Hand-over after my visit to a drain survey contractor

They inspect town sewers and want a tethered camera crawler with a powered cable reel and a tablet for the picture. Their old rigs leave the camera low in the pipe and miss side connections. We would plan 300 sets a year at a build cost of at most 6,000 euros each.

What it must do:
- Work in round pipes of 300 to 700 mm, with the camera on the pipe's axis in all of them.
- Look square at the wall all the way round, and show the way back when reversing.
- Run out and wind in 300 m of tether at 10 m/min or more in any pipe.
- Pull 100 N of tether drag up a slope of 1 in 10.
- In pipes from 400 mm up, keep 50 mm free under the body, between the wheels, for silt.
- Work under 3 m of sewage. Crews test for gas first, so no explosion rating is asked.
- Be found from the street with the 512 Hz locators they own.

Handling:
- The crawler turns into the pipe from a 1,000 mm chamber, so it may be 800 mm long at most.
- Crawler up to 30 kg, whole set up to 90 kg.
- It is lowered on a rope; allow 500 N there. A stuck crawler is pulled back by two points, 500 N on each.
- The reel stands in a van bay 750 wide, 800 deep and 650 mm high. The tablet travels apart.

Power is 230 V from mains or a generator, with a 750 W supply rating. Crews stand in wet grass, so the tether must go dead when it is cut or unplugged.

The designer's answer:

**What a 300 mm pipe leaves**

The smallest pipe sets the crawler's section and the largest sets the camera's travel. In a 700 mm pipe the axis is 350 mm above the invert. In a 300 mm pipe everything must fold beneath the crown.

One wheel size can't do both. A 200 x 50 tyre on a 250 mm track touches the wall about 149 mm out and 93 mm from its axle, above as well as below. That needs a pipe of 2 x √(149² + 93²) = 351 mm. Wheels of 130 mm fit, but leave only 65 - 45 = 20 mm under the hull on a flat floor, and 38 mm in a 400 mm pipe.

So six small solid wheels stay on, and four pneumatic ones bolt outside the corners for pipes from 400 mm. These give 100 - 45 = 55 mm even on a flat floor. On small wheels in a 300 mm pipe, the axis lies 60 mm above the axles.

**Driving six wheels from two motors**

Each side needs its own drive for steering. A motor at every wheel would need six sealed drives. Two 32 mm gearmotors lie side by side in the hull's 68 mm wide room instead. Each turns a front axle through a 2:1 bevel pair. Five spur gears in each flank, module 1.5 with 48 teeth, reach the other axles. A chain would need a tensioner in the sealed pocket.

- Torque: 6 N m x 2 x 0.9 = 10.8 N m a side, rated at 10. On 100 mm wheel radius the two sides push 200 N.
- Need: 100 N of drag plus 26 kg x 9.81 x 0.1 = 26 N, so 126 N.
- Gear teeth at the 13 N m peak: 13 / 0.036 = 361 N, and 361 / (8 x 1.5 x 0.4) = 75 MPa. A root notch of 1.8 makes that 135 MPa, and C45 steel bears about 250 in reversed bending.
- Speed at 30 rpm: 18.8 m/min on large wheels, 12.3 on small ones.

Each axle runs in two 6002 bearings behind two lip seals.

**Raising the camera without tilting it**

From the 300 mm pipe to the 700 mm one, the lens must rise about 160 mm against the axles. A single-stage column needs that height above the deck, where the small pipe leaves 153 mm. It also needs a sliding seal in grit. A single arm needs another motor or a belt to keep the head level.

A parallelogram of two pairs of bars lies flat and keeps the head level by itself. With 340 mm bars at 55 degrees, the lens reaches 108 + 340 x sin 55° = 387 mm above the floor.

The head is estimated at 4 kg, so it asks 4 x 9.81 x 0.34 = 13 N m when folded. Two 60 N gas springs on a 37 mm lever take 4.5 N m, which leaves about 9. The motor gives 2.5 x 30 x 0.3 = 22.5 N m through a worm, rated at 20. The worm's lead angle is under 5 degrees, so it holds without a brake. A clutch set to 26 N m protects the teeth when the head is knocked.

**Seeing all round**

The fork rolls endlessly and the camera tilts 110 degrees each way, so it can face the wall square at any angle. A slip ring carries the wires through the hollow roll shaft.

- Roll: 0.45 x 44 / 18 = 1.1 N m.
- Tilt: 0.45 x 40 / 16 = 1.1 N m, used at 0.5.

Folded, the camera turns inside a 150 mm wide front hoop. Rolled and tilted, its corners reach 70 mm from the roll axis and clear the hoop by 3 mm. A second camera and two lamps look out of the tail. The 512 Hz transmitter sits in an ABS cover, because metal would screen it.

**Keeping sewage out**

Hull and head are filled to 0.5 bar, against 0.3 bar at 3 m depth. A leak then shows as falling pressure before water enters. The lid's seal encloses about 73 x 357 mm, so the fill lifts it with 1,300 N, or 72 N on each of 18 screws.

**Power through 300 m of thin cable**

Two 1 mm² cores have 10.5 ohms over 600 m. At 48 V they could deliver at most 48² / (4 x 10.5) = 55 W. The reel therefore feeds 150 V. At 2.9 A, 120 V and about 347 W arrive, and a converter in the hull makes 48 V.

This supply floats. It is enabled only while an insulation monitor finds no leak and a pilot loop through the tether reads its resistor in the tail. A cut or an unplugged connector opens the loop. A 30 mA breaker guards the mains side.

**A drum that fits the van**

Wound square, 300 m of 8 mm tether needs 300,000 x 64 = 19.2 million mm³. A 160 mm core, 280 mm wide, holds that at 336 mm diameter. A 200 mm wide drum would wind to 384 mm and need 29 N m for a 150 N pull. The chosen one needs 25, and the motor gives 7 x 80 / 18 = 31.

The tether must be laid evenly. A separate motor would add a driver, sensors and cost. A belt from the drum turns a self-reversing screw instead: 16 mm x 24 / 48 = 8 mm a turn, one tether width. The pull is limited to 150 N; the empty reel is estimated to tip at 220 N.

**Pulling it out**

Two ropes run from a clamp on the tether to quick links on the tow eyes. They are shorter than the tether between clamp and plug, so the plug carries no pull. Each M5 eye sees 500 / 14.2 = 35 MPa in its thread. Its ring of 4.4 mm wire governs, with 0.318 x 500 x 7 / 8.4 = 133 MPa; soft stainless yields at about 205.

The lowering rope goes on the rear hoop, cut from 6 mm stainless plate. Taken as a full ring, which overstates it, its bow sees 0.318 x 500 x 77 = 12.2 N m, or 191 MPa on an 8 x 6 section. That is under the same 205, and the cross bar screwed to the tail lowers it further.

**Making 300 sets**

At this volume and cost, dies for the housings don't pay.

- Hull, head and lift: mostly milled or turned 6061, anodised. Pockets get corner radii for the cutter, and bearing seats are bored in line.
- Axles and pivots: stainless 303, turned.
- Reel: laser-cut plates and folded 5052 sheet, on sawn bars and rails.
- Small tyre: the one moulded piece, since 1,800 are needed a year.
- Bought: gearmotors, bevel gears, worm wheel, bearings, pneumatic tyres, slip rings, zoom camera, power modules and tablet.

**Cables, assembly and service**

One cable leaves the pedestal and plugs into the back of the head, with about 285 mm hanging free for the lift. The counter's lead runs in a conduit long enough for the carriage's stroke. On the reel, a bulkhead parts the electrics from the wet drum, and leads pass it in grommets.

The hull is filled with gears, motors and boards first. The lift drive is built on the deck lid, its clutch set on the bench, and the lid closed. Head and bars follow, then the leak test, the rear hoop and the wheels. On the reel, drum, belt pan and carriage go in before the right plate. The large wheels come off with one centre screw and one spacer each. The drum's belt can be changed through the left plate.

**Check against the brief**

- Pipes 300 to 700 mm, camera on the axis: met; the lens moves from 8 to 287 mm above the axles and needs about 40 to 220.
- Square view all round: not fully met; looking down, the front hoop's bars cross the picture and hide some wall. The hoop must be reshaped, or the buyer asked whether a slanting view will do there.
- View to the rear: met, by the tail's camera.
- 300 m at 10 m/min: met; 12.3 on small wheels, and the nearly empty drum pays out 15.8.
- 100 N up 1 in 10: the motors meet it with 200 N against 126. Grip must reach about 0.5, to be tested on slimy pipe; if it slips, it needs softer tyres or ballast within the 30 kg.
- 50 mm under the body: met, 55.
- 3 m depth: 0.5 bar inside against 0.3; seals to be tested.
- 512 Hz: fitted; range to be tested.
- Length 800 mm: met; 724 for the crawler alone and 797 with the tether plugged in. The plug's stiff shell is 68 mm long, since one of 88 would make it 817. The tow ropes are cut to suit, or the plug would share their pull. The turn in the chamber is to be tested.
- Mass: the budget is 71 kg a set, but the pieces add up to about 82, with the crawler at 26. The crawler is under its 30 kg. The set misses the budget, and 8 kg below the limit of 90 is too little to rest on an estimate: it is to be weighed, the budget corrected to the result, and the reel's side plates lightened if it is over 90.
- Rope and tow loads: the hoop's bow and the eyes hold by calculation; the hoop's screws and the clamp's grip on the tether are to be tested.
- Van bay: met; 665 of 750 wide, 683 of 800 deep, 583 of 650 high.
- 230 V, 750 W: met as the supply's output rating; its losses come on top.
- Dead tether: provided by the pilot loop; to be tested.
- 6,000 euros: not costed, so not shown; the parts list must be priced for 300 sets before release. Bought drives, sheet-metal reel, belt-driven winding and the lack of dies serve it.

Three more points stay open. The 40 mm guide rollers bend the tether tightly where it falls steeply, to a radius of 2.5 times its diameter; moving cables commonly ask for 7 or more, so the rollers must grow unless the tether's maker allows it. The parked plug lies in open rests, which need a strap. The side lamps' wires pass their arms without a bush, so the holes need rounded edges or a sleeve.

One thing I don't accept is a hand at the drum belt. Its guard has to drop over shaft and pulley, so it is open below. With the guard alone, an arm put through the reel's opening could reach the belt from there or round the guard's rear end. So that end is folded shut, and a separate sheet pan closes the belt's space from below, from the front panel to behind the guard, beside the motor too. The motor's leads pass the pan in a grommet. A reach test must show that no way round is left.

design.py (build123d, millimetres) builds the pieces and their assembly, and ends with product, the parts list, where each made piece names the folder of its shop programs. Its other words: bodies: what moves as one, the first standing still; joins: how the copies of a body hold; joints: a tree, each at 0 in the pose drawn; stops: copies that meet at the end of a range; loops: pins that close a linkage; couples: gears, screws, belts and cables; springs: their two ends; cables: drawn only; order: each copy with the way it comes from, and how far; show: about six seconds of the product at work; yearly: how many are made in a year; spec: the ratings, loads, sizes and flows of such a product; drives: what moves each axis; tools: tool points with their payload. Part 1 of 6:

FILE: design.py
"""Sewer inspection crawler with lift and roll-and-tilt camera, its cable reel and its tablet."""

import math
from contextlib import contextmanager

from build123d import *


X, Y, Z = Vector(1, 0, 0), Vector(0, 1, 0), Vector(0, 0, 1)  # the crawler's left, rear and up
SIDES = (1, -1)
CUT = Mode.SUBTRACT

# Standard parts
PITCH = {2: 0.4, 2.5: 0.45, 3: 0.5, 4: 0.7, 5: 0.8, 6: 1, 8: 1.25, 12: 1.5}
CLEARANCE = {2: 2.4, 2.5: 2.9, 3: 3.4, 4: 4.5, 5: 5.5, 6: 6.6, 8: 9}
BEARINGS = {"6002": (15, 32, 9, 20.4), "6902": (15, 28, 7, 19.2), "6805": (25, 37, 7, 28.8), "6801": (12, 21, 5, 14.9), "6005": (25, 47, 12, 32)}  # bore, outside, width, inner ring
GROOVES = {2: (2.7, 1.5), 1.5: (2.1, 1.1)}  # O-ring cord: width and depth of its groove
FLAT_SEAL = 1.2  # a flat seal of 1.5 as it is squeezed
LEAD_IN, TIGHT, DOWEL_SEAT = 0.5, 0.015, 7.98  # TIGHT: by how much a bearing's N7 seat is under size
SQUARE, SQUARE_PLAY = 10, 0.06  # drive square of the axles and the lift shaft


def ring_of(radius, count, first=0):
    """Points evenly spaced on a circle."""
    return [(radius * math.cos(a), radius * math.sin(a)) for a in (math.radians(first + 360 * k / count) for k in range(count))]


def swung(length, angle, across=0):
    """Where a point of a bar lies from its pivot when the bar points forward and stands at that angle."""
    a = math.radians(angle)
    return Vector(0, -length * math.cos(a) + across * math.sin(a), length * math.sin(a) + across * math.cos(a))


# Wheels
TYRE_R, TYRE_W, TRACK, RIM_R, BEAD_R, RIM_T, RIM_DEPTH = 100, 52, 250, 57, 50, 1.5, 19.5
TYRE_BLOCKS, RIM_HOLE, RIM_VALVE, VALVE_NOTCH = 30, 30.4, (40, 0), 3.5
RIM_BOLTS = ring_of(29, 4, 45)
SMALL_R, SMALL_X, SMALL_HUB_R, SMALL_HUB_L, SMALL_RIBS, DISC_R, DISC_T = 65, 71, 42, 24, 24, 38, 4  # the folded lower bars pass 5 inside the small tyres
TREAD_GAP = 7  # over the small tyres, so that gravel in their grooves passes under the rear hoop
DISC_SCREWS = ring_of(24, 5)
ADAPTER_X = SMALL_X + SMALL_HUB_L + DISC_T
ADAPTER_L, ADAPTER_FLANGE, ADAPTER_SEAT, ADAPTER_SQUARE = 30, 8, TRACK / 2 - RIM_T - ADAPTER_X, 7.8

# Hull; its origin is the middle axle's centre
HULL_W, HULL_L, KEEL, HULL_TOP, HULL_CHAMFER = 55, 190, -45, 52, 5  # half width, half length
ROOM_W, ROOM_L, ROOM_R, FLOOR = 34, 176, 12, -33
GEAR_M, GEAR_Z, GEAR_W, GEAR_ROOM, GEAR_HEX = 1.5, 48, 8, 10, 16
GEAR_PITCH = GEAR_M * GEAR_Z
GEAR_X = HULL_W - GEAR_ROOM
AXLES, IDLERS = [k * 2 * GEAR_PITCH for k in (-1, 0, 1)], [-GEAR_PITCH, GEAR_PITCH]
AXLE_D, AXLE_SHOULDER, AXLE_END = 15, 78, ADAPTER_X + 8
COVER_T, BOSS_D, BOSS_H, COVER_SCREW_Z, COVER_SEAT, COVER_PIN_SEAT = 5, 42, 21, 37, 32.02, 8.05
COVER_SCREWS = [(s * y, t * COVER_SCREW_Z) for s in SIDES for y in (GEAR_PITCH / 2, 1.5 * GEAR_PITCH, 180) for t in SIDES]
LID_T, LID_W, LID_RIB = 5, 49, 5
DECK = HULL_TOP + LID_T
LID_SCREWS = [(s * 42.5, y) for s in SIDES for y in range(-168, 169, 48)] + [(0, s * 184) for s in SIDES]
VALVE_AT = (0, 162)
BEVEL_M, BEVEL_Z, BEVEL_FACE, MOTOR_X, MOTOR_D, MOTOR_PCD = 1.25, (16, 32), 7, 17, 32, 26
MOTOR_FACE, MOTOR_L, BRACKET_T, BRACKET_FOOT, BEVEL_BACK = -106, 118, 14, 9, 33
NEEDLE, NEEDLE_SEAT, SUMP = (14, 20, 12), 19.965, 8  # HK1412 bearing of the pinions and its R6 seat; depth of the pocket under the motors
BRACKET_SCREWS, BRACKET_PINS = [(0, -19), (0, -36)], [(s * 8, -36) for s in SIDES]  # from the motors' face
BOARD_SIZE, BOARD_Y, BOARD_LIFT = (62, 148), 92, 25
BOARD_HOLES = [(s * 18, t * 68) for s in SIDES for t in SIDES]
BOARD_PLUGS = {"supply": (0, 64), "left": (19, -54), "right": (-19, -54), "third": (0, -54), "head": (17.5, 48), "link": (-21, 48), "sensors": (0, -68)}
XH_PITCH, SENSOR_PINS = 2.5, 7  # JST XH
REEL_PLUGS = {"supply": (0, 64), "motor": (19, -54), "encoder": (0, -54), "coils": (-19, -54), "counter": (0, -68), "panel": (20, 48), "link": (-21, 48), "booster": (-20, -8), "pendant": (-20, 12), "pilot": (0, -26)}
CONVERTER_Y, MODEM_AT, ENCODER_AT = 66, (15, 128), (-15, 128)
CONVERTER_HOLES, MODEM_HOLES = [(s * 18, t * 25) for s in SIDES for t in SIDES], [(0, t * 20) for t in SIDES]

# Nose, tail and hoops
BODY_W = HULL_W + COVER_T
NOSE_L, NOSE_CHIN, HOOP_SEAT, SCOOP_Z, SCOOP_R, SCOOP_L = 35, -34, -22, 8, (38, 35), (12, 30)
NOSE_SCREWS, SCOOP_SCREWS = [(s * 41, -14) for s in SIDES], [(s * 22, 38) for s in SIDES]
LUG_Y, LUG_Z = -7, 66
HOOP_T, HOOP_W, HOOP_BAR, HOOP_REACH, HOOP_END = 10, 75, 8, 278, -12  # the folded camera rolls inside the hoop at any tilt, with 3 to spare
HOOP_SCREWS, HOOP_TAB_SCREWS = [(s * 50, y) for s in SIDES for y in (-18, -29)], [(s * x, HOOP_SEAT - HOOP_T / 2) for s in SIDES for x in (45, 55.5)]
TAIL_L, TAIL_ROOM, TAIL_PORTS, SOCKET_Z = 28, (66, 60, 12, 18), [(x, 32) for x in (-25, 0, 25)], -6
TAIL_SCREWS, TOW_EYES = [(s * 41, z) for s in SIDES for z in (-14, 32)], [(s * 44, 6) for s in SIDES]
SOCKET_SCREWS, SOCKET_SEAL, LEAD_HOLE = ring_of(17, 4, 45), 13.25, 5
SOCKET_FLOOR, SOCKET_DEPTH, SOCKET_THREAD, RING_LEAD = 12, 11, 28, 5  # the plug's ring leads its face, and ends 1 short of the socket's screw heads
TAIL_TOP_SCREWS = [(s * x, 45) for s in SIDES for x in (12.5, 36)]
RAIL_W, RAIL_BAR, RAIL_T, RAIL_BEND, RAIL_Z = 81, 8, 6, 175, SMALL_R + TREAD_GAP
RAIL_FOOT, RAIL_LAP, LAP_SCREWS = RAIL_Z - 8, (55, 91), (62, 73, 84)  # the underside of the hoop's arms; where its bow laps onto them
RAIL_SCREWS = [(RAIL_W - RAIL_BAR / 2, t * 5) for t in SIDES]
SONDE_H, SONDE_SCREWS = RAIL_Z - HULL_TOP, [(s * 40, TAIL_L / 2) for s in SIDES]
SONDE, SONDE_ROOM, SONDE_Z, SONDE_LEAD = (14, 21), (24, 22, 16.8), 9.5, 2.5  # the sonde's coil lies along the pipe; its pocket in the cover, and its height there
CLAMP, CLAMP_GRIP, CLAMP_SCREWS, ROPE_D, ROPE_Z = (60, 32, 10), 3.2, ((-22, 0, 22), 9), 2.5, 7
EYE_Y, EYE_R, EYE_WIRE = 11, 7, 4.4  # the ring of a tow eye
QUICK_LINK, GATE_AT, GATE_GAP, GATE_L = (4, 11.5, 32), 12.7, 5, 10.5  # wire, inside width and inside length; the opening and the nut that closes it
GATE_X = sum(QUICK_LINK[:2]) / 2
CLAMP_KEYS, CLAMP_KEY_L, CLAMP_KEY_DEPTH = (-18, 0, 18), 4, 4.2  # pockets into which the tether's jacket swells

# Lift
LIFT_AT, LIFT_ANGLE, LIFT_MOST, BAR_L, BAR_T, BAR_END, BAR_BEVEL = Vector(0, 105, 96), 45, 55, 340, 7, 12, 1
LINK_STEP = Vector(0, -24, -24)  # from an upper pivot to the lower one
UPPER_X, STRUT_X, LOWER_X, PIVOT_D, CAP_D, CAP_T, PIVOT_PLAY = 34, 47, 59, 10, 18, 4, 0.2
PIVOT_PILOT, PIVOT_THREAD = 1.5, 9.5
STRUT_ON_BAR, STRUT_BODY, STRUT_ROD = (125, 10), 150, 154
PED_W, PED_FRONT, PED_REAR, PED_TOP, PED_LOW, PED_NECK, PED_FOOT, PED_BEVEL = 33, -161, 38, 68, 36, 25, 4, 3  # from the deck under the shaft
PED_ROOM, PED_ROOF = (19.5, -151, 26, 6.5), 65  # half width, front, rear, corner; height over the worm wheel
PED_SCREWS, PED_BOLTS = [(s * 29, y) for s in SIDES for y in (-154, -106, -58)], [(x, 33) for x in (-21, 0, 21)]
PED_GLAND_Y, SHAFT_Z = -139, LIFT_AT.Z - DECK
CAP_SPIGOT, CAP_FLANGE, CAP_IN, CAP_SCREWS = 34, 50, 17, ring_of(20.5, 4, 45)
WORM_M, WORM_D, WORM_TEETH, WORM_WHEEL_W = 1.5, 18, 30, 14
WORM_LEAD, WORM_HELIX = math.pi * WORM_M, math.degrees(math.atan(WORM_M / WORM_D))
WORM_Z = SHAFT_Z - (WORM_D + WORM_M * WORM_TEETH) / 2
WORM_FROM, WORM_HUB, WORM_THREAD, WORM_NECK, WORM_SHOULDER, WORM_L, WORM_SCREW = -27, (14, 12.5), (18, 36), 14, 38, 46, 4
CRADLE, CRADLE_BORE, CRADLE_STEP, CRADLE_WALL = (17.5, -30, 19, 21), 22, 15, 6  # half width, front, rear, height
CRADLE_SUNK, CRADLE_LOW, LIFT_MOTOR, LIFT_PCD = 6, 16.5, (36, 100), 28
CRADLE_SCREWS, CRADLE_PINS = [(s * 13, y) for s in SIDES for y in (-18, 6)], [(s * 13, -6) for s in SIDES]
WORM_BUSH = (CRADLE[1] + 1.8, WORM_FROM + WORM_HUB[1] - 0.1)
CLUTCH_D, CLUTCH_FLANGE, CLUTCH_SEAT, CLUTCH_SPRING, DOG, DOG_DEPTH = 36, 8, 20, 2.5, (28, 18), 4  # DOG: the shaft's collar, and across its flats
CLUTCH_BACK = -WORM_WHEEL_W / 2 - CLUTCH_FLANGE

# Head; its origin is on the roll axis under the upper pivot
PIVOT_Z, CARRIER_W, CARRIER_FRONT, CARRIER_REAR = 88, 33, -40, 16
LAMP_ARC, LAMP_HALF, LAMP_ANGLE, LAMP_FRONT, LAMP_BACK, LAMP_PLATE_T, LAMP_D, LAMP_L = 82, 20, 21, -62, -33, 4, 22, 14
CARRIER_TOP = LAMP_ARC + LAMP_HALF
LAMPS = [(s * LAMP_ARC * math.sin(math.radians(LAMP_ANGLE)), LAMP_ARC * math.cos(math.radians(LAMP_ANGLE))) for s in SIDES]
LAMP_SCREWS = [(r * math.sin(math.radians(a)), r * math.cos(math.radians(a))) for r, a in ((98.8, 10), (98.8, -10), (65.2, 0), (65.2, 21), (65.2, -21), (83.7, 32.6), (83.7, -32.6))]
ROLL_M, ROLL_Z, ROLL_LEDGE, STEPPER_D, STEPPER_L, STEPPER_PCD = 1, (18, 44), 1, 20, 34, 15
ROLL_MOTOR_Z, ROLL_GEAR_SCREWS, ROLL_FLANGE_SCREWS = ROLL_M * sum(ROLL_Z) / 2, ring_of(9.5, 3), ring_of(18, 4, 45)
STEPPER_PLATE_T, STEPPER_PLATE_SCREWS, ROLL_MAGNET = 1.5, 13.5, (-17.5, 0)
ROLL_SPACER_L, STATOR_BLADE, CAPSULE_L = 21, 3, 26
CAPSULE_Y = ROLL_LEDGE + 1.8 - CAPSULE_L
BACK_T, BACK_BOSS, BACK_SOCKET_Z, BACK_VALVE_Z = 4, 16, 84, 66
TOP_SCREWS, TOP_SEAT = [(s * 22, y) for s in SIDES for y in (-29, -10)], 97.5
BACK_SCREWS = [(s * x, z) for s in SIDES for x, z in ((21, -21), (29, 12), (25, 52), (26, 93))]
HEAD_BOARD, HEAD_BOARD_Z, HEAD_BOARD_HOLES = (31, 42), 68, [(s * 11.5, -3) for s in SIDES]
SIDE_LAMP, SIDE_LAMP_D, SIDE_LAMP_L, ARM_T, ARM_FOOT = (73, 28), 32, 38, 12, 4
LAMP_WAY, LAMP_SEAL, LAMP_WAY_Y = 3.5, 3.75, CARRIER_FRONT + ARM_T / 2  # the side lamps' PTFE-covered wires run inside their arms, through an O-ring at each end
ARM_SCREWS, CAN_SCREWS = [(LAMP_WAY_Y, SIDE_LAMP[1] + s * 15) for s in SIDES], ring_of(8.5, 2, 90)
FORK_REAR, FORK_BASE, FORK_R, CHEEK_IN, CHEEK_OUT, CHEEK_R, TILT_Y, TILT_MOST = -42, -78, 50, 36, 51, 26, -150, 110
CHEEK_FLOOR, CHEEK_ROOM, TILT_MOTOR_Y, TILT_TEETH, TILT_BELT_X = 44, 16.5, -63.3, (16, 40), 47.6
TILT_BELT_W, TILT_HOME, TILT_HOME_DEPTH = 6, (20, -10), 6.5
TILT_BEARING_X, TRUNNION_STEP, TRUNNION_SEAL, TRUNNION_SCREW, TRUNNION_FLAT = 40, 30, 27.8, 32, 4.8
TILT_SEAT = 21.02  # H7: a 6801 bearing slides in on its trunnion, whose collar holds it against the seat's floor
STOP_R, STOP_D, FINGER_D, FINGER_X = 13.5, 3, 2.5, 48  # a finger on the cable trunnion ends the tilt on two pins
STOP_ANGLE = TILT_MOST + math.degrees(math.asin((STOP_D + FINGER_D) / 2 / STOP_R))
TILT_STOPS = [(swung(STOP_R, s * STOP_ANGLE).Y, swung(STOP_R, s * STOP_ANGLE).Z) for s in SIDES]
CHEEK_CROWN, CHEEK_COVER_T, CHEEK_POCKET = 90, 6.5, 3.5
CHEEK_SCREWS = [(y, s * 22.3) for s in SIDES for y in (-50, -95, -140)] + [(TILT_Y - 22.3, 0), (-45.4, 0)]
CAMERA_W, BEZEL_R, BEZEL_FRONT, BEZEL_BACK, SHELL_H, SHELL_REAR, SHELL_RIBS = 35, 52, -45, -27, 40, 56, 7  # from the tilt axis
BEZEL_SCREWS = [(s * x, t * z) for s in SIDES for t in SIDES for x, z in ((31.7, 10), (31.7, 28), (8.5, 47.8))]
LEDS, LASERS, WINDOW_D = [(s * 16, t * 34) for s in SIDES for t in SIDES], [(0, t * 29) for t in SIDES], 42
RING_SCREWS, ZOOM_SCREWS, ZOOM_PLATE_SCREWS = [(0, t * 38) for t in SIDES], ring_of(23, 4, 45), [(0, t * 34) for t in SIDES]
BEZEL_FLOOR, SHELL_LEDGE, ZOOM_LEAD = -36, -22, 24.8

# Reel; its origin is on the floor under the middle of its front
REEL_AT, REEL_YAW = (-425, -115), 42
REEL_W, REEL_D, REEL_BASE, REEL_TOP, PLATE_T, SHEET_T, BEND_R = 290, 640, 40, 580, 5, 1.5, 3
REEL_IN = REEL_W - PLATE_T
HOOD_EDGE, HOOD_KNEE, HOOD_ANGLE, HOOD_SKIRT = 484, 497, 30, 420
SILL_Z, SILL_D, RAIL_SIZE, CROSS_BAR, TRAY_T, PANEL_T = 336, 60, (20, 36), 16, 3, 2
RAIL_V = (RAIL_SIZE[0] / 2, REEL_D - 22)
RAIL_BOLTS, RAIL_HOLES, RAIL_THROUGH, CROSS_HOLES = (-9, 9), (-240, -80, 80, 240), (-220, -130, 130, 220), (-240, -9, 53, 240)
CROSS_BARS = {"sill": (32, SILL_Z - SHEET_T - CROSS_BAR / 2), "top": (210, REEL_TOP - SHEET_T - CROSS_BAR / 2), "skirt": (REEL_D - CROSS_BAR / 2, HOOD_SKIRT + 15), "panel": (RAIL_V[1] - (RAIL_SIZE[0] + CROSS_BAR) / 2, 400)}
DRUM_AT, DRUM_U, DRUM_W, CORE_D, FLANGE_D, FLANGE_T, COIL_D, TETHER_D, DRUM_SHAFT = (334, 340), -2, 280, 160, 380, 3, 336, 8, 25
TIE_RODS, DRUM_HUB_SCREWS, HOUSING_SCREWS = ring_of(74, 4, 45), ring_of(29, 4, 45), ring_of(33, 4, 45)
DRUM_HUB_L, DRUM_PIN, SHAFT_OUT, HOUSING_T, HOUSING_D, DRUM_GLAND, CORE_HOLE = 30, 20, 335, 5, 54, (55, 0), 34
GUARD_AT, GUARD_R, GUARD_U, GUARD_T, GUARD_FROM, GUARD_TAIL = (145, 330), 140, -192, 6, 4, 55
GUARD_POSTS, GUARD_SCREWS, GUARD_SLIDE = [(30, 352), (122, 452), (180, 432)], (160, 190), 3
BELT_GUARD_U, BELT_GUARD_L, BELT_GUARD_Z, BELT_GUARD_LIP = -201, 260, (272, GUARD_AT[1] + GUARD_R - SHEET_T), 22
BELT_GUARD_NUTS = [(s * 100, BELT_GUARD_Z[1] - 13) for s in SIDES]
BELT_PAN_U, BELT_PAN_V, BELT_PAN_Z, BELT_PAN_TOP = -195, (4, 474), 268, (333, 320)  # its wall ends under the sill and under the motor's cheek, and stays 25 from the carriage's screw heads
BELT_PAN_NUTS, PAN_GROMMET_AT = [(v, BELT_PAN_Z - 13) for v in (60, 240, 420)], (-212, 152)
REEL_MOTOR_AT, REEL_MOTOR_SCREWS, DRUM_TEETH, DRUM_BELT_U = (104, 372), ring_of(42, 4, 45), (18, 80), -266
RELEASE_AT, RELEASE_D = (REEL_MOTOR_AT[0] - 45, REEL_MOTOR_AT[1]), 6  # the rod that lifts the brake by hand
SCREW_AT, RODS, WIND_TEETH, WIND_LEAD, WIND_BELT_U = (100, 290), [(100, 216), (100, 528)], (24, 48), 16, REEL_W + 2
BUSH_FLANGE, WIND_PLAY = 2, 1.4  # the wind screw's end play takes up the scatter of its own length and of the frame's width
CARRIAGE_U, CARRIAGE_GAP, CARRIAGE_T = 112, 36, 8
DRUM_END = DRUM_U + DRUM_W / 2
STROKE = [CARRIAGE_U - DRUM_U + s * (TETHER_D - DRUM_W) / 2 for s in SIDES]  # at its far end the carriage's screw heads stay 25 from the motor's cheek, so that no finger is crushed
GUIDE_TUBE, GUIDE_BUSH = (22, 17, 160), (16.2, 18, 15)  # outside, inside, length; a bush in each end. The tether pushes 152 from the screw, about one guide length
BUSH_OVERSIZE = 0.08  # as such bushes are moulded for an H7 seat; pressed in, the bore closes to 16 D11, which runs free on the anodised rod, wet or dry
COUNTER_AT, COUNTER_D, PINCH_D, PINCH_FLANGE, PINCH_W = (86, 418), 40, 20, 30, 16
PINCH_AT = (COUNTER_AT[0], COUNTER_AT[1] + (COUNTER_D + PINCH_D) / 2 + TETHER_D)
ARM_PIVOT, ARM_BOSS, ARM_BRIDGE, ARM_SEAT = (115, 466), 8, (473, 480), 2  # the sprung arm that carries the pinch roller
ARM_LIFT, PIN_D, PIN_L = 4, 6, 50  # a pin stops the arm when its roller has risen 2, so that the tether can't leave the groove
ARM_STOP = tuple(Vector(0, *ARM_PIVOT) + swung(37, ARM_LIFT, ARM_BRIDGE[1] - ARM_PIVOT[1] + PIN_D / 2))[1:]
# One guide roller before the counter and one behind it take the tether's bends, so that it runs level through the nip; two upright rollers take its side pull
TETHER_Z = COUNTER_AT[1] + (COUNTER_D + TETHER_D) / 2
GUIDE_ROLLERS = {"front": (22, COUNTER_AT[1]), "rear": (146, 2 * TETHER_Z - COUNTER_AT[1])}
SIDE_ROLLER_D, SIDE_ROLLER_AT, BRIDGE, BRIDGE_Z, BRIDGE_SCREW = 12, (11, 54), (16, 20), (428, 464), 15
SIDE_ROLLERS = [(CARRIAGE_U + s * SIDE_ROLLER_AT[0], SIDE_ROLLER_AT[1]) for s in SIDES]
BRIDGE_SCREWS = [(SIDE_ROLLER_AT[1], z - s * BRIDGE_SCREW) for s, z in zip(SIDES, BRIDGE_Z)]
PINCH_SPRING, PINCH_SPRING_V, BLOCK_H, BLOCK_SEAT = (1.2, 12, 9, 54), 92, 32, 4  # wire, outside, coils, free length: 25 N as fitted, 20 N on the tether
PINCH_SPRING_Z = (ARM_BRIDGE[1] - ARM_SEAT, RODS[1][1] - BLOCK_H / 2 + BLOCK_SEAT)
BLOCK_SCREWS = [(s * 17, 0) for s in SIDES]
DRIVE_COVER_T, DRIVE_COVER_R = 26, (60, 46)
DRIVE_SPAN, DRIVE_SLOPE = math.dist(SCREW_AT, DRUM_AT), math.degrees(math.atan2(DRUM_AT[1] - SCREW_AT[1], DRUM_AT[0] - SCREW_AT[0]))
DRIVE_COVER_HOLES = [(x - DRIVE_SPAN, y) for x, y in ring_of(54, 4, 90)[:3]] + ring_of(40.5, 4, -90)[:3]  # from the drum's axis
DRIVE_COVER_SCREWS = [tuple(Vector(DRUM_AT) + Vector(hole).rotate(Axis.Z, DRIVE_SLOPE))[:2] for hole in DRIVE_COVER_HOLES]
PLUG_U, PLUG_D, PLUG_L, PLUG_RING, GUARD_SPRING = -122, 54, 68, -36, (16, 135)
PLUG_AT = (CROSS_BARS["sill"][0], SILL_Z + PLUG_D / 2)
PLUG_SEAL, PLUG_POT, PLUG_BUSH, PLUG_SOCKET = 17.25, (15, 40), 46, PLUG_L - 12
PLUG_SCREWS, PLUG_SCREW_SEAT, PLUG_RECESS_D, PLUG_FILLER = [(s * 20, z) for s in SIDES for z in (9, 31)], 8, 7.5, 24
CLAMP_AT, CLAMP_YAW, ROPE_V, FERRULE_U = (128, 24), -20, (54, 10), -64  # the rope clamp and its ropes, as they lie on the sill
FEET, FOOT_D, CASTOR_AT = [(s * 208, 48) for s in SIDES], 56, (596, 50)
HANDLE_SCREWS = [(s * 80, v) for s in SIDES for v in (70, 520)]
DRAIN_V, DRAIN_SLOT, DRAIN_PITCH, DRAIN_COUNT = 210, (130, 10), (195, 20), (3, 13)
SUPPLY_AT, BOOSTER_AT, MONITOR_AT, REEL_BOARD_AT, ROUTER_AT = (-140, 455), (20, 560), (50, 440), (150, 470), (230, 470)
EARTH_STUD, PANEL_STUD, BULKHEAD_STUD, PLATE_STUD = (-180, 560), (-215, 250), (-215, 200), (570, 72)
BULKHEAD_T, BULKHEAD_V, BULKHEAD_ROOF, BULKHEAD_FOOT, BULKHEAD_SCREWS = 1, (365, 535), (128, 140), 22, (-160, 160)
BULKHEAD_HOLES, BULKHEAD_GROMMET, BULKHEAD_EAVES, BULKHEAD_LIP = ((150, 95), (245, 305)), 20, 620, 16
GROMMET_WAYS = ([(3.5, -3, 6), (2.5, 4.5, 3), (-3, 4, 3), (-4, -2.5, 4)], [(-3.5, 1.5, 4), (3.5, 1.5, 3), (0, -4.5, 3)], [(-4.5, 0, 6), (2.5, 3, 3), (5.5, -2, 3)])  # across, up and diameter of each lead
FOAM, FOAM_SQUEEZE = (8, 6), 2  # width and thickness of the foam strips
FOOT_SCREWS, CONDUIT_D, CONDUIT_CLIP = [(u, BULKHEAD_V[0] - 13) for u in range(-260, 261, 130)], 13, (120, 190)
SUPPLY_HOLES = [(s * 75, t * 25) for s in SIDES for t in SIDES]
PANEL_V = RAIL_V[1] - RAIL_SIZE[0] / 2
PANEL_PARTS = {"Power lamp": [(225, 360)], "Power button": [(120, 360)], "Speed knob": [(175, 315)], "Stop button": [(60, 300)], "Panel socket": [(10, 360), (-70, 360)], "Antenna": [(225, 150)]}
INLET_AT, RCD_AT, WING_AT = (-150, 320), (-130, 230), (215, 215)
TABLET, TABLET_V, TABLET_LEAN, SCREEN = (325, 218, 22), 165, 10, (276, 168)


# Modelling helpers

def frame(at, up, x=None):
    """A place whose Z axis points along up."""
    up = Vector(up)
    return Location(Plane(Vector(at), x_dir=x or (X if abs(up.Z) > 0.9 else Z), z_dir=up))


def top(z):
    return Plane.XY.offset(z)


def side(x):
    """The plane at x; sketches on it take (y, z) and extrude toward +x."""
    return Plane.YZ.offset(x)


def front(y):
    """The plane at y; sketches on it take (x, z) and extrude toward -y."""
    return Plane.XZ.offset(-y)


def on(plane, points):
    return [plane.from_local_coords(tuple(p)) for p in points]


def outline(plane, *corners):
    """A polygon; a third number rounds its corner."""
    if sum(a[0] * b[1] - a[1] * b[0] for a, b in zip(corners, corners[1:] + corners[:1])) < 0:
        corners = corners[::-1]
    with BuildSketch(plane) as sketch:
        Polygon(*[c[:2] for c in corners], align=None)
        for c in corners:
            if len(c) > 2:
                fillet(sketch.vertices().sort_by_distance(c[:2])[0], c[2])
    return sketch.sketch


def mirrored(*corners):
    """The right half of a polygon, completed by its mirror image."""
    return corners + tuple((-c[0], *c[1:]) for c in corners[::-1] if c[0])


def section(*corners):
    """Half the section of a turned piece, as (radius, z)."""
    return outline(Plane.XZ, *corners)


def patch(plane, u0, u1, v0, v1, r=0):
    return outline(plane, *[(u, v, r) if r else (u, v) for u, v in ((u0, v0), (u1, v0), (u1, v1), (u0, v1))])


def discs(plane, points, d):
    with BuildSketch(plane) as sketch:
        with Locations(*points):
            Circle(d / 2)
    return sketch.sketch


def slot(plane, a, b, width):
    with BuildSketch(plane) as sketch:
        SlotCenterPoint((Vector(a) + Vector(b)) / 2, b, width)
    return sketch.sketch


def hexagon(plane, flats):
    with BuildSketch(plane) as sketch:
        RegularPolygon(flats / 2, 6, major_radius=False)
    return sketch.sketch


def around(plane, a, ra, b, rb):
    """Two circles and the tangents between them."""
    a, b = Vector(a), Vector(b)
    along = (b - a).normalized()
    out = [along.rotate(Axis.Z, s * math.degrees(math.acos((ra - rb) / (b - a).length))) for s in SIDES]
    with BuildSketch(plane) as sketch:
        with BuildLine():
            ThreePointArc(a + out[0] * ra, a - along * ra, a + out[1] * ra)
            Line(a + out[1] * ra, b + out[1] * rb)
            ThreePointArc(b + out[1] * rb, b + along * rb, b + out[0] * rb)
            Line(b + out[0] * rb, a + out[0] * ra)
        make_face()
    return sketch.sketch


def sink(plane, points, *steps, way=1):
    """Cuts a round hole into the plane at each point; steps are (diameter, depth). way=-1 enters from behind the plane."""
    corners = [(0, -steps[0][1]), *[(d / 2, -depth) for d, depth in steps]] + [(0, -steps[-1][1])] * bool(steps[-1][0])
    cutter = Solid.revolve(section(*corners).face(), 360, Axis.Z)
    with Locations(*[frame(p, plane.z_dir * way, plane.x_dir) for p in on(plane, points)]):
        add(cutter, mode=CUT)


def bore(plane, points, d, depth, way=1, lead=0):
    sink(plane, points, *([(d + 2 * lead, 0), (d, lead)] if lead else [(d, 0)]), (d, depth), way=way)


def tap(plane, points, d, depth, way=1):
    """A blind thread of that depth, with its drilled run-out."""
    core, bottom = d - PITCH[d], depth + 1.6 * PITCH[d]
    sink(plane, points, (d, 0), (d, depth), (core, depth), (core, bottom), (0, bottom + 0.18 * core), way=way)


def pin_seat(plane, points, d, depth, way=1):
    """A blind reamed hole in which a dowel of that diameter is tight."""
    seat = d - 0.02
    sink(plane, points, (seat + 0.6, 0), (seat, 0.3), (seat, depth), (0, depth + 0.18 * seat), way=way)


def countersink(plane, points, d, depth, way=1):
    """For an ISO 10642 screw."""
    sink(plane, points, (2.24 * d, 0), (CLEARANCE[d], (2.24 * d - CLEARANCE[d]) / 2), (CLEARANCE[d], depth), way=way)


def circle(plane, radius):
    return discs(plane, MID, 2 * radius)


def groove(shape, plane, grow, cord, way=1):
    """Cuts an O-ring groove round a room; shape(plane, grow) draws the room's outline."""
    width, depth = GROOVES[cord]
    extrude(shape(plane, grow + width / 2) - shape(plane, grow - width / 2), -way * depth, mode=CUT)


def square_hole(plane, depth):
    extrude(patch(plane, -SQUARE / 2, SQUARE / 2, -SQUARE / 2, SQUARE / 2), -depth, mode=CUT)


def square_end(z0, z1, d):
    """Mills the drive square on a shaft of diameter d."""
    half = (SQUARE - SQUARE_PLAY) / 2
    extrude(discs(top(z0), [(0, 0)], d + 1) - patch(top(z0), -half, half, -half, half), z1 - z0, mode=CUT)


def tooth_angle(module, teeth, radius, backlash):
    """Half the angle that an involute tooth of 20 degrees takes up at that radius."""
    pitch, pressure = module * teeth / 2, math.radians(20)
    here = math.acos(min(1, pitch * math.cos(pressure) / radius))
    return (math.pi * module / 2 - backlash) / 2 / pitch + math.tan(pressure) - pressure - math.tan(here) + here


def gear(plane, module, teeth, backlash=0.1):
    """A spur gear's outline, with a tooth on the plane's x axis."""
    pitch = module * teeth / 2
    root, tip = pitch - 1.25 * module, pitch + module
    radii = (root, (root + tip) / 2, tip)
    at = lambda k, s, r: Vector(r, 0).rotate(Axis.Z, 360 * k / teeth + s * math.degrees(tooth_angle(module, teeth, r, backlash)))
    edges = []
    for k in range(teeth):
        edges += [Edge.make_three_point_arc(*[at(k, -1, r) for r in radii]), Edge.make_line(at(k, -1, tip), at(k, 1, tip)),
                  Edge.make_three_point_arc(*[at(k, 1, r) for r in radii[::-1]]), Edge.make_line(at(k, 1, root), at(k + 1, -1, root))]
    return plane * Face(Wire(edges))


MID = [(0, 0)]


# Hull and wheel drives

def hull_room(plane, grow=0):
    return patch(plane, -ROOM_W - grow, ROOM_W + grow, -ROOM_L - grow, ROOM_L + grow, ROOM_R + grow)


def gear_room(plane, grow=0):
    """The pocket of five gears in a flank."""
    radius = GEAR_PITCH / 2 + GEAR_M + 1 + grow
    with BuildSketch(plane) as sketch:
        with Locations(*[(y, 0) for y in AXLES + IDLERS]):
            Circle(radius)
        fillet([v for v in sketch.vertices() if abs(v.Y) > 1], 14 - grow)
    return sketch.sketch


def make_hull():
    with BuildPart() as hull:
        extrude(outline(front(HULL_L), *mirrored((HULL_W, KEEL), (HULL_W, HULL_TOP - HULL_CHAMFER), (HULL_W - HULL_CHAMFER, HULL_TOP))), 2 * HULL_L)
        # Dry room for motors and boards
        extrude(hull_room(top(HULL_TOP)), FLOOR - HULL_TOP, mode=CUT)
        extrude(patch(top(FLOOR), 3 - ROOM_W, ROOM_W - 3, MOTOR_FACE + 4, MOTOR_FACE + MOTOR_L + 5, ROOM_R), -SUMP, mode=CUT)
        groove(hull_room, top(HULL_TOP), 2.5, 2)
        tap(top(HULL_TOP), LID_SCREWS, 4, 8.5)
        tap(top(FLOOR), [(x, MOTOR_FACE + y) for x, y in BRACKET_SCREWS], 4, 8)
        pin_seat(top(FLOOR), [(x, MOTOR_FACE + y) for x, y in BRACKET_PINS], 4, 8)
        tap(top(FLOOR), [(at[0] + x, at[1] + y) for at, holes in (((0, BOARD_Y), BOARD_HOLES), ((0, CONVERTER_Y), CONVERTER_HOLES), (MODEM_AT, MODEM_HOLES), (ENCODER_AT, MODEM_HOLES)) for x, y in holes], 3, 7)
        for s in SIDES:  # gear pockets with seats for 6002 bearings and 8 mm pins
            flank, floor = side(s * HULL_W), side(s * GEAR_X)
            extrude(gear_room(flank), -s * GEAR_ROOM, mode=CUT)
            groove(gear_room, flank, 2.6, 2, s)
            tap(flank, COVER_SCREWS, 4, 8.5, s)
            bore(floor, [(y, 0) for y in AXLES], 32 - TIGHT, 9, s, LEAD_IN)
            bore(floor, [(y, 0) for y in AXLES], 24, GEAR_X - ROOM_W, s)
            bore(floor, [(y, 0) for y in IDLERS], DOWEL_SEAT, GEAR_X - ROOM_W, s, LEAD_IN)
        tap(front(-HULL_L), NOSE_SCREWS + SCOOP_SCREWS, 4, 9)
        tap(front(HULL_L), TAIL_SCREWS, 4, 9, -1)
        bore(front(HULL_L), [(0, TAIL_ROOM[2])], 40, HULL_L - ROOM_L, -1)  # cable way to the tail
    return hull.part


def make_side_cover():
    with BuildPart() as cover:
        extrude(patch(side(0), -HULL_L, HULL_L, KEEL, -KEEL), COVER_T)
        chamfer(cover.faces().sort_by(Axis.X)[-1].edges().filter_by(Axis.Y), 2)
        seats = [(y, 0) for y in AXLES]
        extrude(discs(side(COVER_T), seats, BOSS_D), BOSS_H - COVER_T)
        # H7 seats that slide over the axles' 6002 bearings; two 15 x 24 x 5 seals go in afterwards from outside
        bore(side(0), seats, COVER_SEAT, 9, -1, 1)
        bore(side(0), seats, 22, BOSS_H, -1)
        bore(side(BOSS_H), seats, 24, 10, lead=LEAD_IN)
        bore(side(0), [(y, 0) for y in IDLERS], COVER_PIN_SEAT, 3.3, -1, LEAD_IN)
        countersink(side(COVER_T), COVER_SCREWS, 4, COVER_T)
    return cover.part


def make_deck_lid():
    near, half = lambda points: [(x, LIFT_AT.Y + y) for x, y in points], CRADLE[0] + 0.5
    start, pad, end, wide = LIFT_AT.Y + PED_SCREWS[0][1] - 5, LIFT_AT.Y + CRADLE[1] + 1, LIFT_AT.Y + PED_BOLTS[0][1] + 5, ROOM_W - 0.2
    with BuildPart() as lid:
        extrude(patch(top(0), -LID_W, LID_W, -HULL_L, HULL_L), LID_T)
        chamfer(lid.faces().sort_by(Axis.Z)[-1].edges().filter_by(Axis.Y), 1.5)
        countersink(top(LID_T), LID_SCREWS, 4, LID_T)
        bore(top(LID_T), [VALVE_AT], 8.2, LID_T)
        # Two ribs and a pad locate the lid and keep the pedestal's threads blind
        extrude(outline(top(0), *mirrored((wide - 9, pad, 6.5), (wide - 9, start, 2), (wide, start, 2), (wide, end, 2))), -LID_RIB)
        # Under the pedestal: a window for the lift motor and the cables, and a pocket for the worm's cradle
        extrude(patch(top(0), -half, half, LIFT_AT.Y + PED_ROOM[1] + 2, pad, 5), LID_T, mode=CUT)
        extrude(patch(top(LID_T), -half, half, pad - 15, LIFT_AT.Y + CRADLE[2] + 2, 5), -CRADLE_SUNK, mode=CUT)
        tap(top(LID_T), near(PED_SCREWS + PED_BOLTS), 3, 6.8)
        bore(top(-LID_RIB), near(CRADLE_PINS), 3.98, LID_RIB, -1)
        bore(top(-LID_RIB), near(CRADLE_SCREWS), CLEARANCE[3], LID_RIB, -1)
    return lid.part


def make_motor_bracket():
    with BuildPart() as bracket:
        extrude(patch(front(0), -ROOM_W + 1, ROOM_W - 1, FLOOR, MOTOR_D / 2 + 1, 4), BRACKET_T)
        extrude(patch(top(FLOOR), -12, 12, BRACKET_SCREWS[1][1] - 5, -BRACKET_T), BRACKET_FOOT)
        bore(front(0), [(s * MOTOR_X, 0) for s in SIDES], 18, BRACKET_T, -1, LEAD_IN)
        bore(front(-BRACKET_T), [(s * MOTOR_X, 0) for s in SIDES], NEEDLE_SEAT, NEEDLE[2], lead=LEAD_IN)
        bore(front(0), [(s * MOTOR_X + x, z) for s in SIDES for x, z in ring_of(MOTOR_PCD / 2, 4, 45)], CLEARANCE[3], BRACKET_T, -1)
        bore(top(FLOOR), BRACKET_SCREWS, CLEARANCE[4], BRACKET_FOOT, -1)
        bore(top(FLOOR), BRACKET_PINS, 4.01, BRACKET_FOOT, -1)
    return bracket.part


def axle(inner):  # from hexagon bar; z is the distance from the hull's middle
    r, corner, square = AXLE_D / 2, GEAR_HEX / math.sqrt(3), 6.8
    start = [(square - 0.8, inner), (square, inner + 0.8), (square, BEVEL_BACK), (r - LEAD_IN, BEVEL_BACK), (r, BEVEL_BACK + LEAD_IN)] if inner < BEVEL_BACK else [(r - LEAD_IN, inner), (r, inner + LEAD_IN)]
    with BuildPart() as shaft:
        revolve(section((0, inner), *start, (r, GEAR_X + 0.05), (corner + 1, GEAR_X + 0.05), (corner + 1, HULL_W - 0.05), (r, HULL_W - 0.05), (r, AXLE_SHOULDER - 1.5),
                        (square, AXLE_SHOULDER), (square, AXLE_END - 0.8), (square - 0.8, AXLE_END), (0, AXLE_END)), Axis.Z)
        extrude(hexagon(top(inner), GEAR_HEX), AXLE_END, mode=Mode.INTERSECT)
        square_end(AXLE_SHOULDER, AXLE_END, AXLE_D)
        if inner < BEVEL_BACK:
            square_end(inner, BEVEL_BACK, AXLE_D)
        tap(top(AXLE_END), MID, 6, 16)
    return shaft.part


def make_drive_axle():
    return axle(MOTOR_X - 1)


def make_axle():
    return axle(ROOM_W + 1.5)


def spur_gear(idler):
    step = (GEAR_ROOM - 0.2 - GEAR_W) / 2
    with BuildPart() as wheel:
        extrude(gear(top(step), GEAR_M, GEAR_Z), GEAR_W)
        extrude(discs(top(0), MID, 20.3), GEAR_W + 2 * step)
        bore(top(step), ring_of(21.5, 6), 16, GEAR_W, -1)
        if idler:
            bore(top(GEAR_W + 2 * step), MID, 12, GEAR_ROOM, lead=LEAD_IN)
        else:
            extrude(hexagon(top(0), GEAR_HEX + 0.06), GEAR_ROOM, mode=CUT)
    return wheel.part


def make_axle_gear():
    return spur_gear(False)


def make_idler_gear():
    return spur_gear(True)


# Nose, tail and hoops

def make_nose():
    with BuildPart() as nose:
        extrude(outline(front(0), *mirrored((BODY_W - 6, NOSE_CHIN), (BODY_W, NOSE_CHIN + 6), (BODY_W, DECK - 17), (BODY_W - 17, DECK))), NOSE_L)
        chamfer(nose.faces().sort_by(Axis.Y)[0].edges(), 2)
        for s in SIDES:
            extrude(outline(side(s * SCOOP_R[1]), (0, DECK), (0, LUG_Z + 7, 6), (2 * LUG_Y, LUG_Z + 7, 6), (2 * LUG_Y, DECK)), s * (UPPER_X + BAR_T - SCOOP_R[1]))
            bore(side(s * SCOOP_R[1]), [(LUG_Y, LUG_Z)], 5, BAR_T, -s)
            extrude(patch(front(-NOSE_L), s * 40, s * (BODY_W + 1), NOSE_CHIN, HOOP_SEAT), -NOSE_L - HOOP_END, mode=CUT)
        extrude(patch(front(0), -SCOOP_R[1], SCOOP_R[1], DECK - 2, DECK + 1), NOSE_L, mode=CUT)
        for radius, length in zip(SCOOP_R, SCOOP_L):  # the folded head lies in this scoop
            extrude(slot(front(-NOSE_L), (0, SCOOP_Z), (0, 2 * DECK), 2 * radius) & patch(front(-NOSE_L), -BODY_W, BODY_W, KEEL, DECK), -length, mode=CUT)
        bore(front(-NOSE_L), NOSE_SCREWS, 8, 7)
        bore(front(0), NOSE_SCREWS + SCOOP_SCREWS, CLEARANCE[4], NOSE_L, -1)
        tap(top(HOOP_SEAT), HOOP_SCREWS, 4, 9, -1)
        tap(front(HOOP_END), HOOP_TAB_SCREWS, 3, 8)
    return nose.part


def make_front_hoop():
    bend = HOOP_W - HOOP_REACH
    with BuildPart() as hoop:
        with BuildSketch():
            add(outline(top(0), *mirrored((HOOP_W, bend), (HOOP_W, -30, 4), (BODY_W, HOOP_END, 4))))
            add(discs(top(0), [(0, bend)], 2 * HOOP_W))
            inner = HOOP_W - HOOP_BAR
            add(outline(top(0), *mirrored((inner, bend), (inner, -NOSE_L, 5), (41, -NOSE_L, 1), (41, 0))), mode=CUT)
            add(discs(top(0), [(0, bend)], 2 * inner), mode=CUT)
        extrude(amount=HOOP_T)
        bore(top(HOOP_T), HOOP_SCREWS, CLEARANCE[4], HOOP_T)
        bore(front(-NOSE_L), [(x, HOOP_T / 2) for x, _ in HOOP_TAB_SCREWS], CLEARANCE[3], NOSE_L)
    return hoop.part


def tail_room(plane, grow=0):
    w, h, z, _ = TAIL_ROOM
    return patch(plane, -w / 2 - grow, w / 2 + grow, z - h / 2 - grow, z + h / 2 + grow, 7 + grow)


def make_tail_cap():
    rear = front(TAIL_L)
    with BuildPart() as cap:
        extrude(outline(rear, *mirrored((HULL_W - 8, NOSE_CHIN), (HULL_W, NOSE_CHIN + 8), (HULL_W, HULL_TOP - HULL_CHAMFER), (HULL_W - HULL_CHAMFER, HULL_TOP))), TAIL_L)
        chamfer(cap.faces().sort_by(Axis.Y)[-1].edges(), 2)
        extrude(tail_room(front(0)), -TAIL_ROOM[3], mode=CUT)
        groove(tail_room, front(0), 2.5, 2)
        bore(rear, TAIL_PORTS, 18, 3, -1, LEAD_IN)
        bore(rear, TAIL_PORTS, 14, TAIL_L, -1)
        bore(rear, [(0, SOCKET_Z)], 22, TAIL_L, -1, LEAD_IN)
        tap(rear, [(x, SOCKET_Z + z) for x, z in SOCKET_SCREWS], 3, 6.5, -1)
        groove(circle, rear.shift_origin((0, TAIL_L, SOCKET_Z)), SOCKET_SEAL, 1.5, -1)
        tap(rear, TOW_EYES, 5, 11.5, -1)
        bore(rear, TAIL_TOP_SCREWS, 5, 2.5, -1)
        tap(front(TAIL_L - 2.5), TAIL_TOP_SCREWS, 2.5, 5, -1)  # take an accessory; screws keep them clean
        bore(rear, TAIL_SCREWS, 8, 5, -1)
        bore(rear, TAIL_SCREWS, CLEARANCE[4], TAIL_L, -1)
        tap(top(HULL_TOP), SONDE_SCREWS, 4, 11.5)
        bore(top(HULL_TOP), [(0, TAIL_L / 2)], LEAD_HOLE, 11)  # the sonde's lead
    return cap.part


def sonde_outline(plane):
    return patch(plane, -47, 47, 1, TAIL_L - 1, 4)


def sonde_room(plane):
    w, length, _ = SONDE_ROOM
    return patch(plane, -w / 2, w / 2, (TAIL_L - length) / 2, (TAIL_L + length) / 2, 3.5)


def make_sonde_cover():
    high = SONDE_H - FLAT_SEAL
    with BuildPart() as cover:
        extrude(sonde_outline(top(0)), high)
        chamfer(cover.faces().sort_by(Axis.Z)[-1].edges(), 2)
        extrude(sonde_room(top(0)), SONDE_ROOM[2], mode=CUT)  # the sonde is potted in here
        bore(top(high), SONDE_SCREWS, 8.1, high)  # steel sleeves carry the hoop's screws and end the gasket's squeeze
    return cover.part


def make_sonde_gasket():  # keeps water from the sonde's lead, and holds the lead's seal in the tail cap
    with BuildPart() as gasket:
        extrude(sonde_outline(top(0)), 1.5)
        bore(top(0), SONDE_SCREWS, 8.4, 1.5, -1)
        bore(top(0), [(0, TAIL_L / 2)], SONDE_LEAD + 0.5, 1.5, -1)
    return gasket.part

def make_rear_hoop():
    bar = HULL_L + TAIL_L / 2
    with BuildPart() as hoop:
        with BuildSketch() as plan:
            add(slot(top(0), (0, -HULL_L), (0, RAIL_BEND), 2 * RAIL_W))
            add(slot(top(0), (0, -HULL_L), (0, RAIL_BEND), 2 * (RAIL_W - RAIL_BAR)) - patch(top(0), -RAIL_W, RAIL_W, bar - 7, bar + 7), mode=CUT)
            add(patch(top(0), -2 * RAIL_W, 2 * RAIL_W, -2 * HULL_L, RAIL_LAP[0] + 0.3), mode=CUT)
            fillet([v for v in plan.vertices() if abs(v.Y - bar) < 8], 3)
        extrude(amount=RAIL_T)
        bore(top(RAIL_T), [(x, bar) for x, _ in SONDE_SCREWS], CLEARANCE[4], RAIL_T)
        countersink(top(RAIL_T), [(s * (RAIL_W - RAIL_BAR / 2), y) for s in SIDES for y in LAP_SCREWS], 3, RAIL_T)
    return hoop.part


def make_hoop_arm():  # x along the crawler, y up from the axles; it arches over the middle wheel
    start, (seam, end), high = IDLERS[0] - 10, RAIL_LAP, RAIL_Z + RAIL_T
    with BuildPart() as arm:
        extrude(outline(top(0), (start, RAIL_FOOT), (end, RAIL_FOOT, 3), (end, RAIL_Z), (seam, RAIL_Z), (seam, high), (start, high, 1)) - circle(top(0), RAIL_Z), RAIL_BAR)
        bore(front(high), [(IDLERS[0] + y, RAIL_BAR / 2) for _, y in RAIL_SCREWS], CLEARANCE[3], high - RAIL_FOOT, -1)
        bore(front(RAIL_Z), [(y, RAIL_BAR / 2) for y in LAP_SCREWS], 3, RAIL_Z - RAIL_FOOT, -1)
    return arm.part


def make_hoop_bracket():
    out, high = RAIL_W - BODY_W, RAIL_FOOT - COVER_SCREW_Z
    with BuildPart() as bracket:
        extrude(patch(side(0), -GEAR_PITCH / 2 - 7, GEAR_PITCH / 2 + 7, -6, 10, 3), 4)
        extrude(outline(front(10), (0, -6), (4, -6), (4, 0), (out, 0), (out, high), (out - RAIL_BAR, high), (out - RAIL_BAR, 10), (0, 10)), 20)
        countersink(side(4), [(s * GEAR_PITCH / 2, 0) for s in SIDES], 4, 4)
        tap(top(high), [(x - BODY_W, y) for x, y in RAIL_SCREWS], 3, 7)
    return bracket.part


def make_rope_clamp():  # two of these grip the tether and hand its pull to the tow ropes
    (length, width, high), (xs, y), r = CLAMP, CLAMP_SCREWS, TETHER_D / 2
    with BuildPart() as half:
        extrude(patch(top(0), -length / 2, length / 2, -width / 2, width / 2), high)
        chamfer(half.faces().sort_by(Axis.Z)[-1].edges().filter_by(Axis.X), 2.5)
        extrude(discs(side(-length / 2), [(0, CLAMP_GRIP - r)], TETHER_D), length, mode=CUT)
        for x in CLAMP_KEYS:
            middle = top(CLAMP_KEY_DEPTH - r)
            revolve(slot(middle, (x - CLAMP_KEY_L / 2, 0), (x + CLAMP_KEY_L / 2, 0), TETHER_D) & patch(middle, -length, length, 0, width), Axis(middle.origin, X), mode=CUT)
        sink(top(high), [(x, y) for x in xs], (7.5, 0), (7.5, 4.2), (CLEARANCE[4], 4.2), (CLEARANCE[4], high))
        bore(top(high), [(x, -y) for x in xs], 4, high)
        bore(side(length / 2), [(0, ROPE_Z)], 3, length)
    return half.part


# Wheels

def make_small_hub():
    with BuildPart() as hub:
        seat = AXLE_SHOULDER - SMALL_X
        revolve(section((0, seat), (SMALL_HUB_R - 4, seat), (SMALL_HUB_R - 4, 0), (SMALL_HUB_R, 0), (SMALL_HUB_R, 17), (SMALL_HUB_R - 1, 18), (30, 18), (30, SMALL_HUB_L - 1), (29, SMALL_HUB_L), (0, SMALL_HUB_L)), Axis.Z)
        square_hole(top(SMALL_HUB_L), SMALL_HUB_L)
        tap(top(SMALL_HUB_L), DISC_SCREWS, 3, 8)
    return hub.part


TYRE_SEAT = [(SMALL_HUB_R + 0.05, 0), (SMALL_HUB_R + 0.05, 18), (30.05, 18), (30.05, SMALL_HUB_L + 0.6)]


def make_small_tyre():  # bonded to its hub, and squeezed by the disc
    with BuildPart() as tyre:
        revolve(section(*TYRE_SEAT[::-1], (SMALL_R - 2, 0), (SMALL_R, 2), (SMALL_R, 12), (DISC_R + 1, SMALL_HUB_L + 0.6)), Axis.Z)
        gap = Solid.extrude(outline(front(2.5), (SMALL_R - 3, -1), (SMALL_R + 1, -1), (SMALL_R + 1, 26), (46, 26), (46, 19), (SMALL_R - 3, 10.5)).face(), -Y * 5)
        with PolarLocations(0, SMALL_RIBS):
            add(gap, mode=CUT)
    return tyre.part


def make_hub_disc():
    with BuildPart() as disc:
        revolve(section((7.25, 0), (DISC_R, 0), (DISC_R, 1), (DISC_R - 8, DISC_T), (7.25, DISC_T)), Axis.Z)
        bore(top(DISC_T), DISC_SCREWS, 6, 2)
        bore(top(DISC_T), DISC_SCREWS, CLEARANCE[3], DISC_T)
    return disc.part


def make_hub_cap():
    with BuildPart() as cap:
        revolve(section((7.25, 0), (12, 0), (12, 9), (10, 11), (3.3, 11), (3.3, 8.5), (7.25, 8.5)), Axis.Z)
    return cap.part


def make_wheel_adapter():  # a spacer as long as it is carries the axle's thread out, so that one cap and screw hold either set of wheels
    with BuildPart() as adapter:
        revolve(section((0, 0), (14.5, 0), (15, 0.5), (15, ADAPTER_SEAT - ADAPTER_FLANGE), (35, ADAPTER_SEAT - ADAPTER_FLANGE), (35, ADAPTER_SEAT), (15, ADAPTER_SEAT), (15, ADAPTER_L - 2), (13, ADAPTER_L), (7.25, ADAPTER_L), (7.25, ADAPTER_SQUARE), (0, ADAPTER_SQUARE)), Axis.Z)
        square_hole(top(ADAPTER_SQUARE), ADAPTER_SQUARE)
        bore(top(ADAPTER_SEAT), RIM_BOLTS, 6, ADAPTER_FLANGE)
    return adapter.part


def make_rim_half():  # the bead seat of a 4 inch split rim
    inner, lip = BEAD_R - RIM_T, RIM_DEPTH + RIM_T
    with BuildPart() as rim:
        revolve(section((RIM_HOLE / 2, 0), (BEAD_R, 0, 6 + RIM_T), (BEAD_R, RIM_DEPTH, 3), (RIM_R, RIM_DEPTH), (RIM_R, lip), (inner, lip, 3 + RIM_T), (inner, RIM_T, 6), (RIM_HOLE / 2, RIM_T)), Axis.Z)
        bore(top(RIM_T), RIM_BOLTS, CLEARANCE[6], RIM_T)
        extrude(slot(top(0), RIM_VALVE, (BEAD_R - 3, 0), 9), VALVE_NOTCH, mode=CUT)  # for the tube's valve
    return rim.part


# Lift

def pedestal_room(plane, grow=0):
    w, y0, y1, r = PED_ROOM
    return patch(plane, -w - grow, w + grow, y0 - grow, y1 + grow, r + grow)


def make_pedestal():
    shaft, post, step = [(0, SHAFT_Z)], [(LINK_STEP.Y, SHAFT_Z + LINK_STEP.Z)], -50
    run_out = step - 21 - PED_TOP + PED_LOW  # where the bevel ends
    with BuildPart() as pedestal:
        extrude(outline(side(-PED_W), (PED_FRONT, 0), (PED_REAR, 0), (PED_REAR, PED_TOP - 10), (PED_REAR - 10, PED_TOP), (step - 12, PED_TOP), (step - 12 - PED_TOP + PED_LOW, PED_LOW, 10), (PED_FRONT + 8, PED_LOW), (PED_FRONT, PED_LOW - 8)), 2 * PED_W)
        for s in SIDES:
            extrude(outline(top(PED_FOOT), (s * PED_NECK, PED_FRONT - 1), (s * PED_NECK, step, 6.5), (s * (PED_W + 1), step), (s * (PED_W + 1), PED_FRONT - 1)), PED_TOP, mode=CUT)
            extrude(outline(front(PED_FRONT), (s * (PED_NECK - PED_BEVEL), PED_LOW), (s * PED_NECK, PED_LOW - PED_BEVEL), (s * PED_NECK, PED_LOW)), PED_FRONT - run_out, mode=CUT)
            sink(top(PED_LOW), [(s * (PED_NECK + 0.5), run_out)], (2 * PED_BEVEL + 1, 0), (0, PED_BEVEL + 0.5))
            flank = side(s * PED_W)
            bore(flank, shaft, CAP_FLANGE + 0.4, 3, s)
            bore(side(s * (PED_W - 3)), shaft, CAP_SPIGOT, 12, s, LEAD_IN)
            tap(side(s * (PED_W - 3)), [(y, SHAFT_Z + z) for y, z in CAP_SCREWS], 3, 6, s)
            bore(flank, post, PIVOT_D, PIVOT_PILOT, s)
            tap(flank, post, 5, PIVOT_THREAD, s)
        # Room for the lift motor and the worm gear
        extrude(pedestal_room(top(0)), PED_LOW - 5, mode=CUT)
        extrude(patch(top(0), -PED_ROOM[0], PED_ROOM[0], step - 8, PED_ROOM[2], PED_ROOM[3]), PED_ROOF, mode=CUT)
        groove(pedestal_room, top(0), 2.5, 1.5, -1)
        bore(top(PED_FOOT), PED_SCREWS, CLEARANCE[3], PED_FOOT)
        bore(top(PED_TOP), PED_BOLTS, 6, PED_TOP - 35)
        bore(top(0), PED_BOLTS, CLEARANCE[3], 35, -1)
        bore(top(PED_LOW), [(0, PED_GLAND_Y)], 12, 5)  # M12 x 1.5 gland
    return pedestal.part


def make_bearing_cap():  # seats for a 6902 bearing and a 15 x 24 x 5 seal
    length, r = PED_W - CAP_IN, CAP_SPIGOT / 2 - 0.02
    with BuildPart() as cap:
        revolve(section((14.5, 0), (r - LEAD_IN, 0), (r, LEAD_IN), (r, 8.5), (r - 1.15, 8.5), (r - 1.15, 10.5), (r, 10.5), (r, length - 3), (CAP_FLANGE / 2, length - 3), (CAP_FLANGE / 2, length),
                        (12.5, length), (12, length - LEAD_IN), (12, length - 5), (10.5, length - 5), (10.5, 7), (14 - TIGHT / 2, 7), (14 - TIGHT / 2, LEAD_IN)), Axis.Z)
        countersink(top(length), CAP_SCREWS, 3, 3)
    return cap.part


def make_worm_cradle():
    w, y0, y1, high = CRADLE
    axis, foot = [(0, WORM_Z)], top(-CRADLE_SUNK)
    with BuildPart() as cradle:
        extrude(patch(foot, -w, w, y0, y1), high + CRADLE_SUNK)
        for s in SIDES:  # seats for the motor's screws
            extrude(patch(foot, s * 10.5, s * w, CRADLE_STEP, y1), high + CRADLE_SUNK, mode=CUT)
        bore(front(y0), axis, CRADLE_BORE, y1 - y0 - CRADLE_WALL, lead=0.3)
        bore(front(y0), axis, 12, y1 - y0)
        bore(front(y0), [(s * LIFT_PCD / 2, WORM_Z) for s in SIDES], CLEARANCE[3], CRADLE_STEP - y0)
        extrude(patch(top(CRADLE_LOW), -w, w, -18, y1), high, mode=CUT)  # room for the clutch
        extrude(patch(top(CRADLE_LOW), -8.5, 8.5, -12, 12, 2.5), -3, mode=CUT)  # and for the wheel
        bore(top(high), [(0, WORM_FROM + WORM_SCREW)], CLEARANCE[4], 4)
        tap(foot, CRADLE_SCREWS, 3, 7, -1)
        bore(foot, CRADLE_PINS, 4.05, 7, -1)
    return cradle.part


def make_worm_bush():  # takes the worm's forward thrust and passes it to the motor's flange
    inner, outer, length = WORM_HUB[0] / 2 + 0.02, CRADLE_BORE / 2 + 0.03, WORM_BUSH[1] - WORM_BUSH[0]
    with BuildPart() as bush:
        revolve(section((inner, 0), (outer, 0), (outer, length - LEAD_IN), (outer - LEAD_IN, length), (inner + 0.3, length), (inner, length - 0.3)), Axis.Z)
        bore(side(CRADLE_BORE), [(0, WORM_FROM + WORM_SCREW - WORM_BUSH[0])], CLEARANCE[4], CRADLE_BORE)
    return bush.part


def make_worm():  # right-handed, one start, its flanks hardened and its ends chamfered
    (z0, z1), hub, neck = WORM_THREAD, WORM_HUB[0] / 2, WORM_NECK / 2
    tip, root = WORM_D / 2 + WORM_M, WORM_D / 2 - 1.25 * WORM_M
    half = lambda r: WORM_LEAD / 4 + 0.05 + (r - WORM_D / 2) * math.tan(math.radians(20))
    with BuildPart() as worm:
        revolve(section((3.5, 0), (hub - LEAD_IN, 0), (hub, LEAD_IN), (hub, WORM_HUB[1]), (9.5, WORM_HUB[1]), (9.5, z0 - 3), (neck, z0 - 3), (neck, z0), (tip, z0 + tip - neck), (tip, z1 - tip + neck), (neck, z1), (neck, WORM_SHOULDER - 0.1),
                        (3.99, WORM_SHOULDER - 0.1), (3.99, WORM_L - LEAD_IN), (3.5, WORM_L), (0, WORM_L), (0, 14), (3, 13), (3, LEAD_IN)), Axis.Z)
        gap = section((root, -half(root)), (tip + 0.3, -half(tip + 0.3)), (tip + 0.3, half(tip + 0.3)), (root, half(root)))
        turn = Solid.sweep(gap.face(), Wire([Edge.make_helix(WORM_LEAD, WORM_LEAD, WORM_D / 2)]), is_frenet=True)
        keep = Solid.make_cylinder(tip + 1, z1 - z0 + 1, top(z0 - 0.5))
        for k in range(-3, 3):
            add(turn.moved(Pos(0, 0, -WORM_FROM + k * WORM_LEAD)) & keep, mode=CUT)
        bore(side(hub), [(0, WORM_SCREW)], 4, 5.5)
    return worm.part
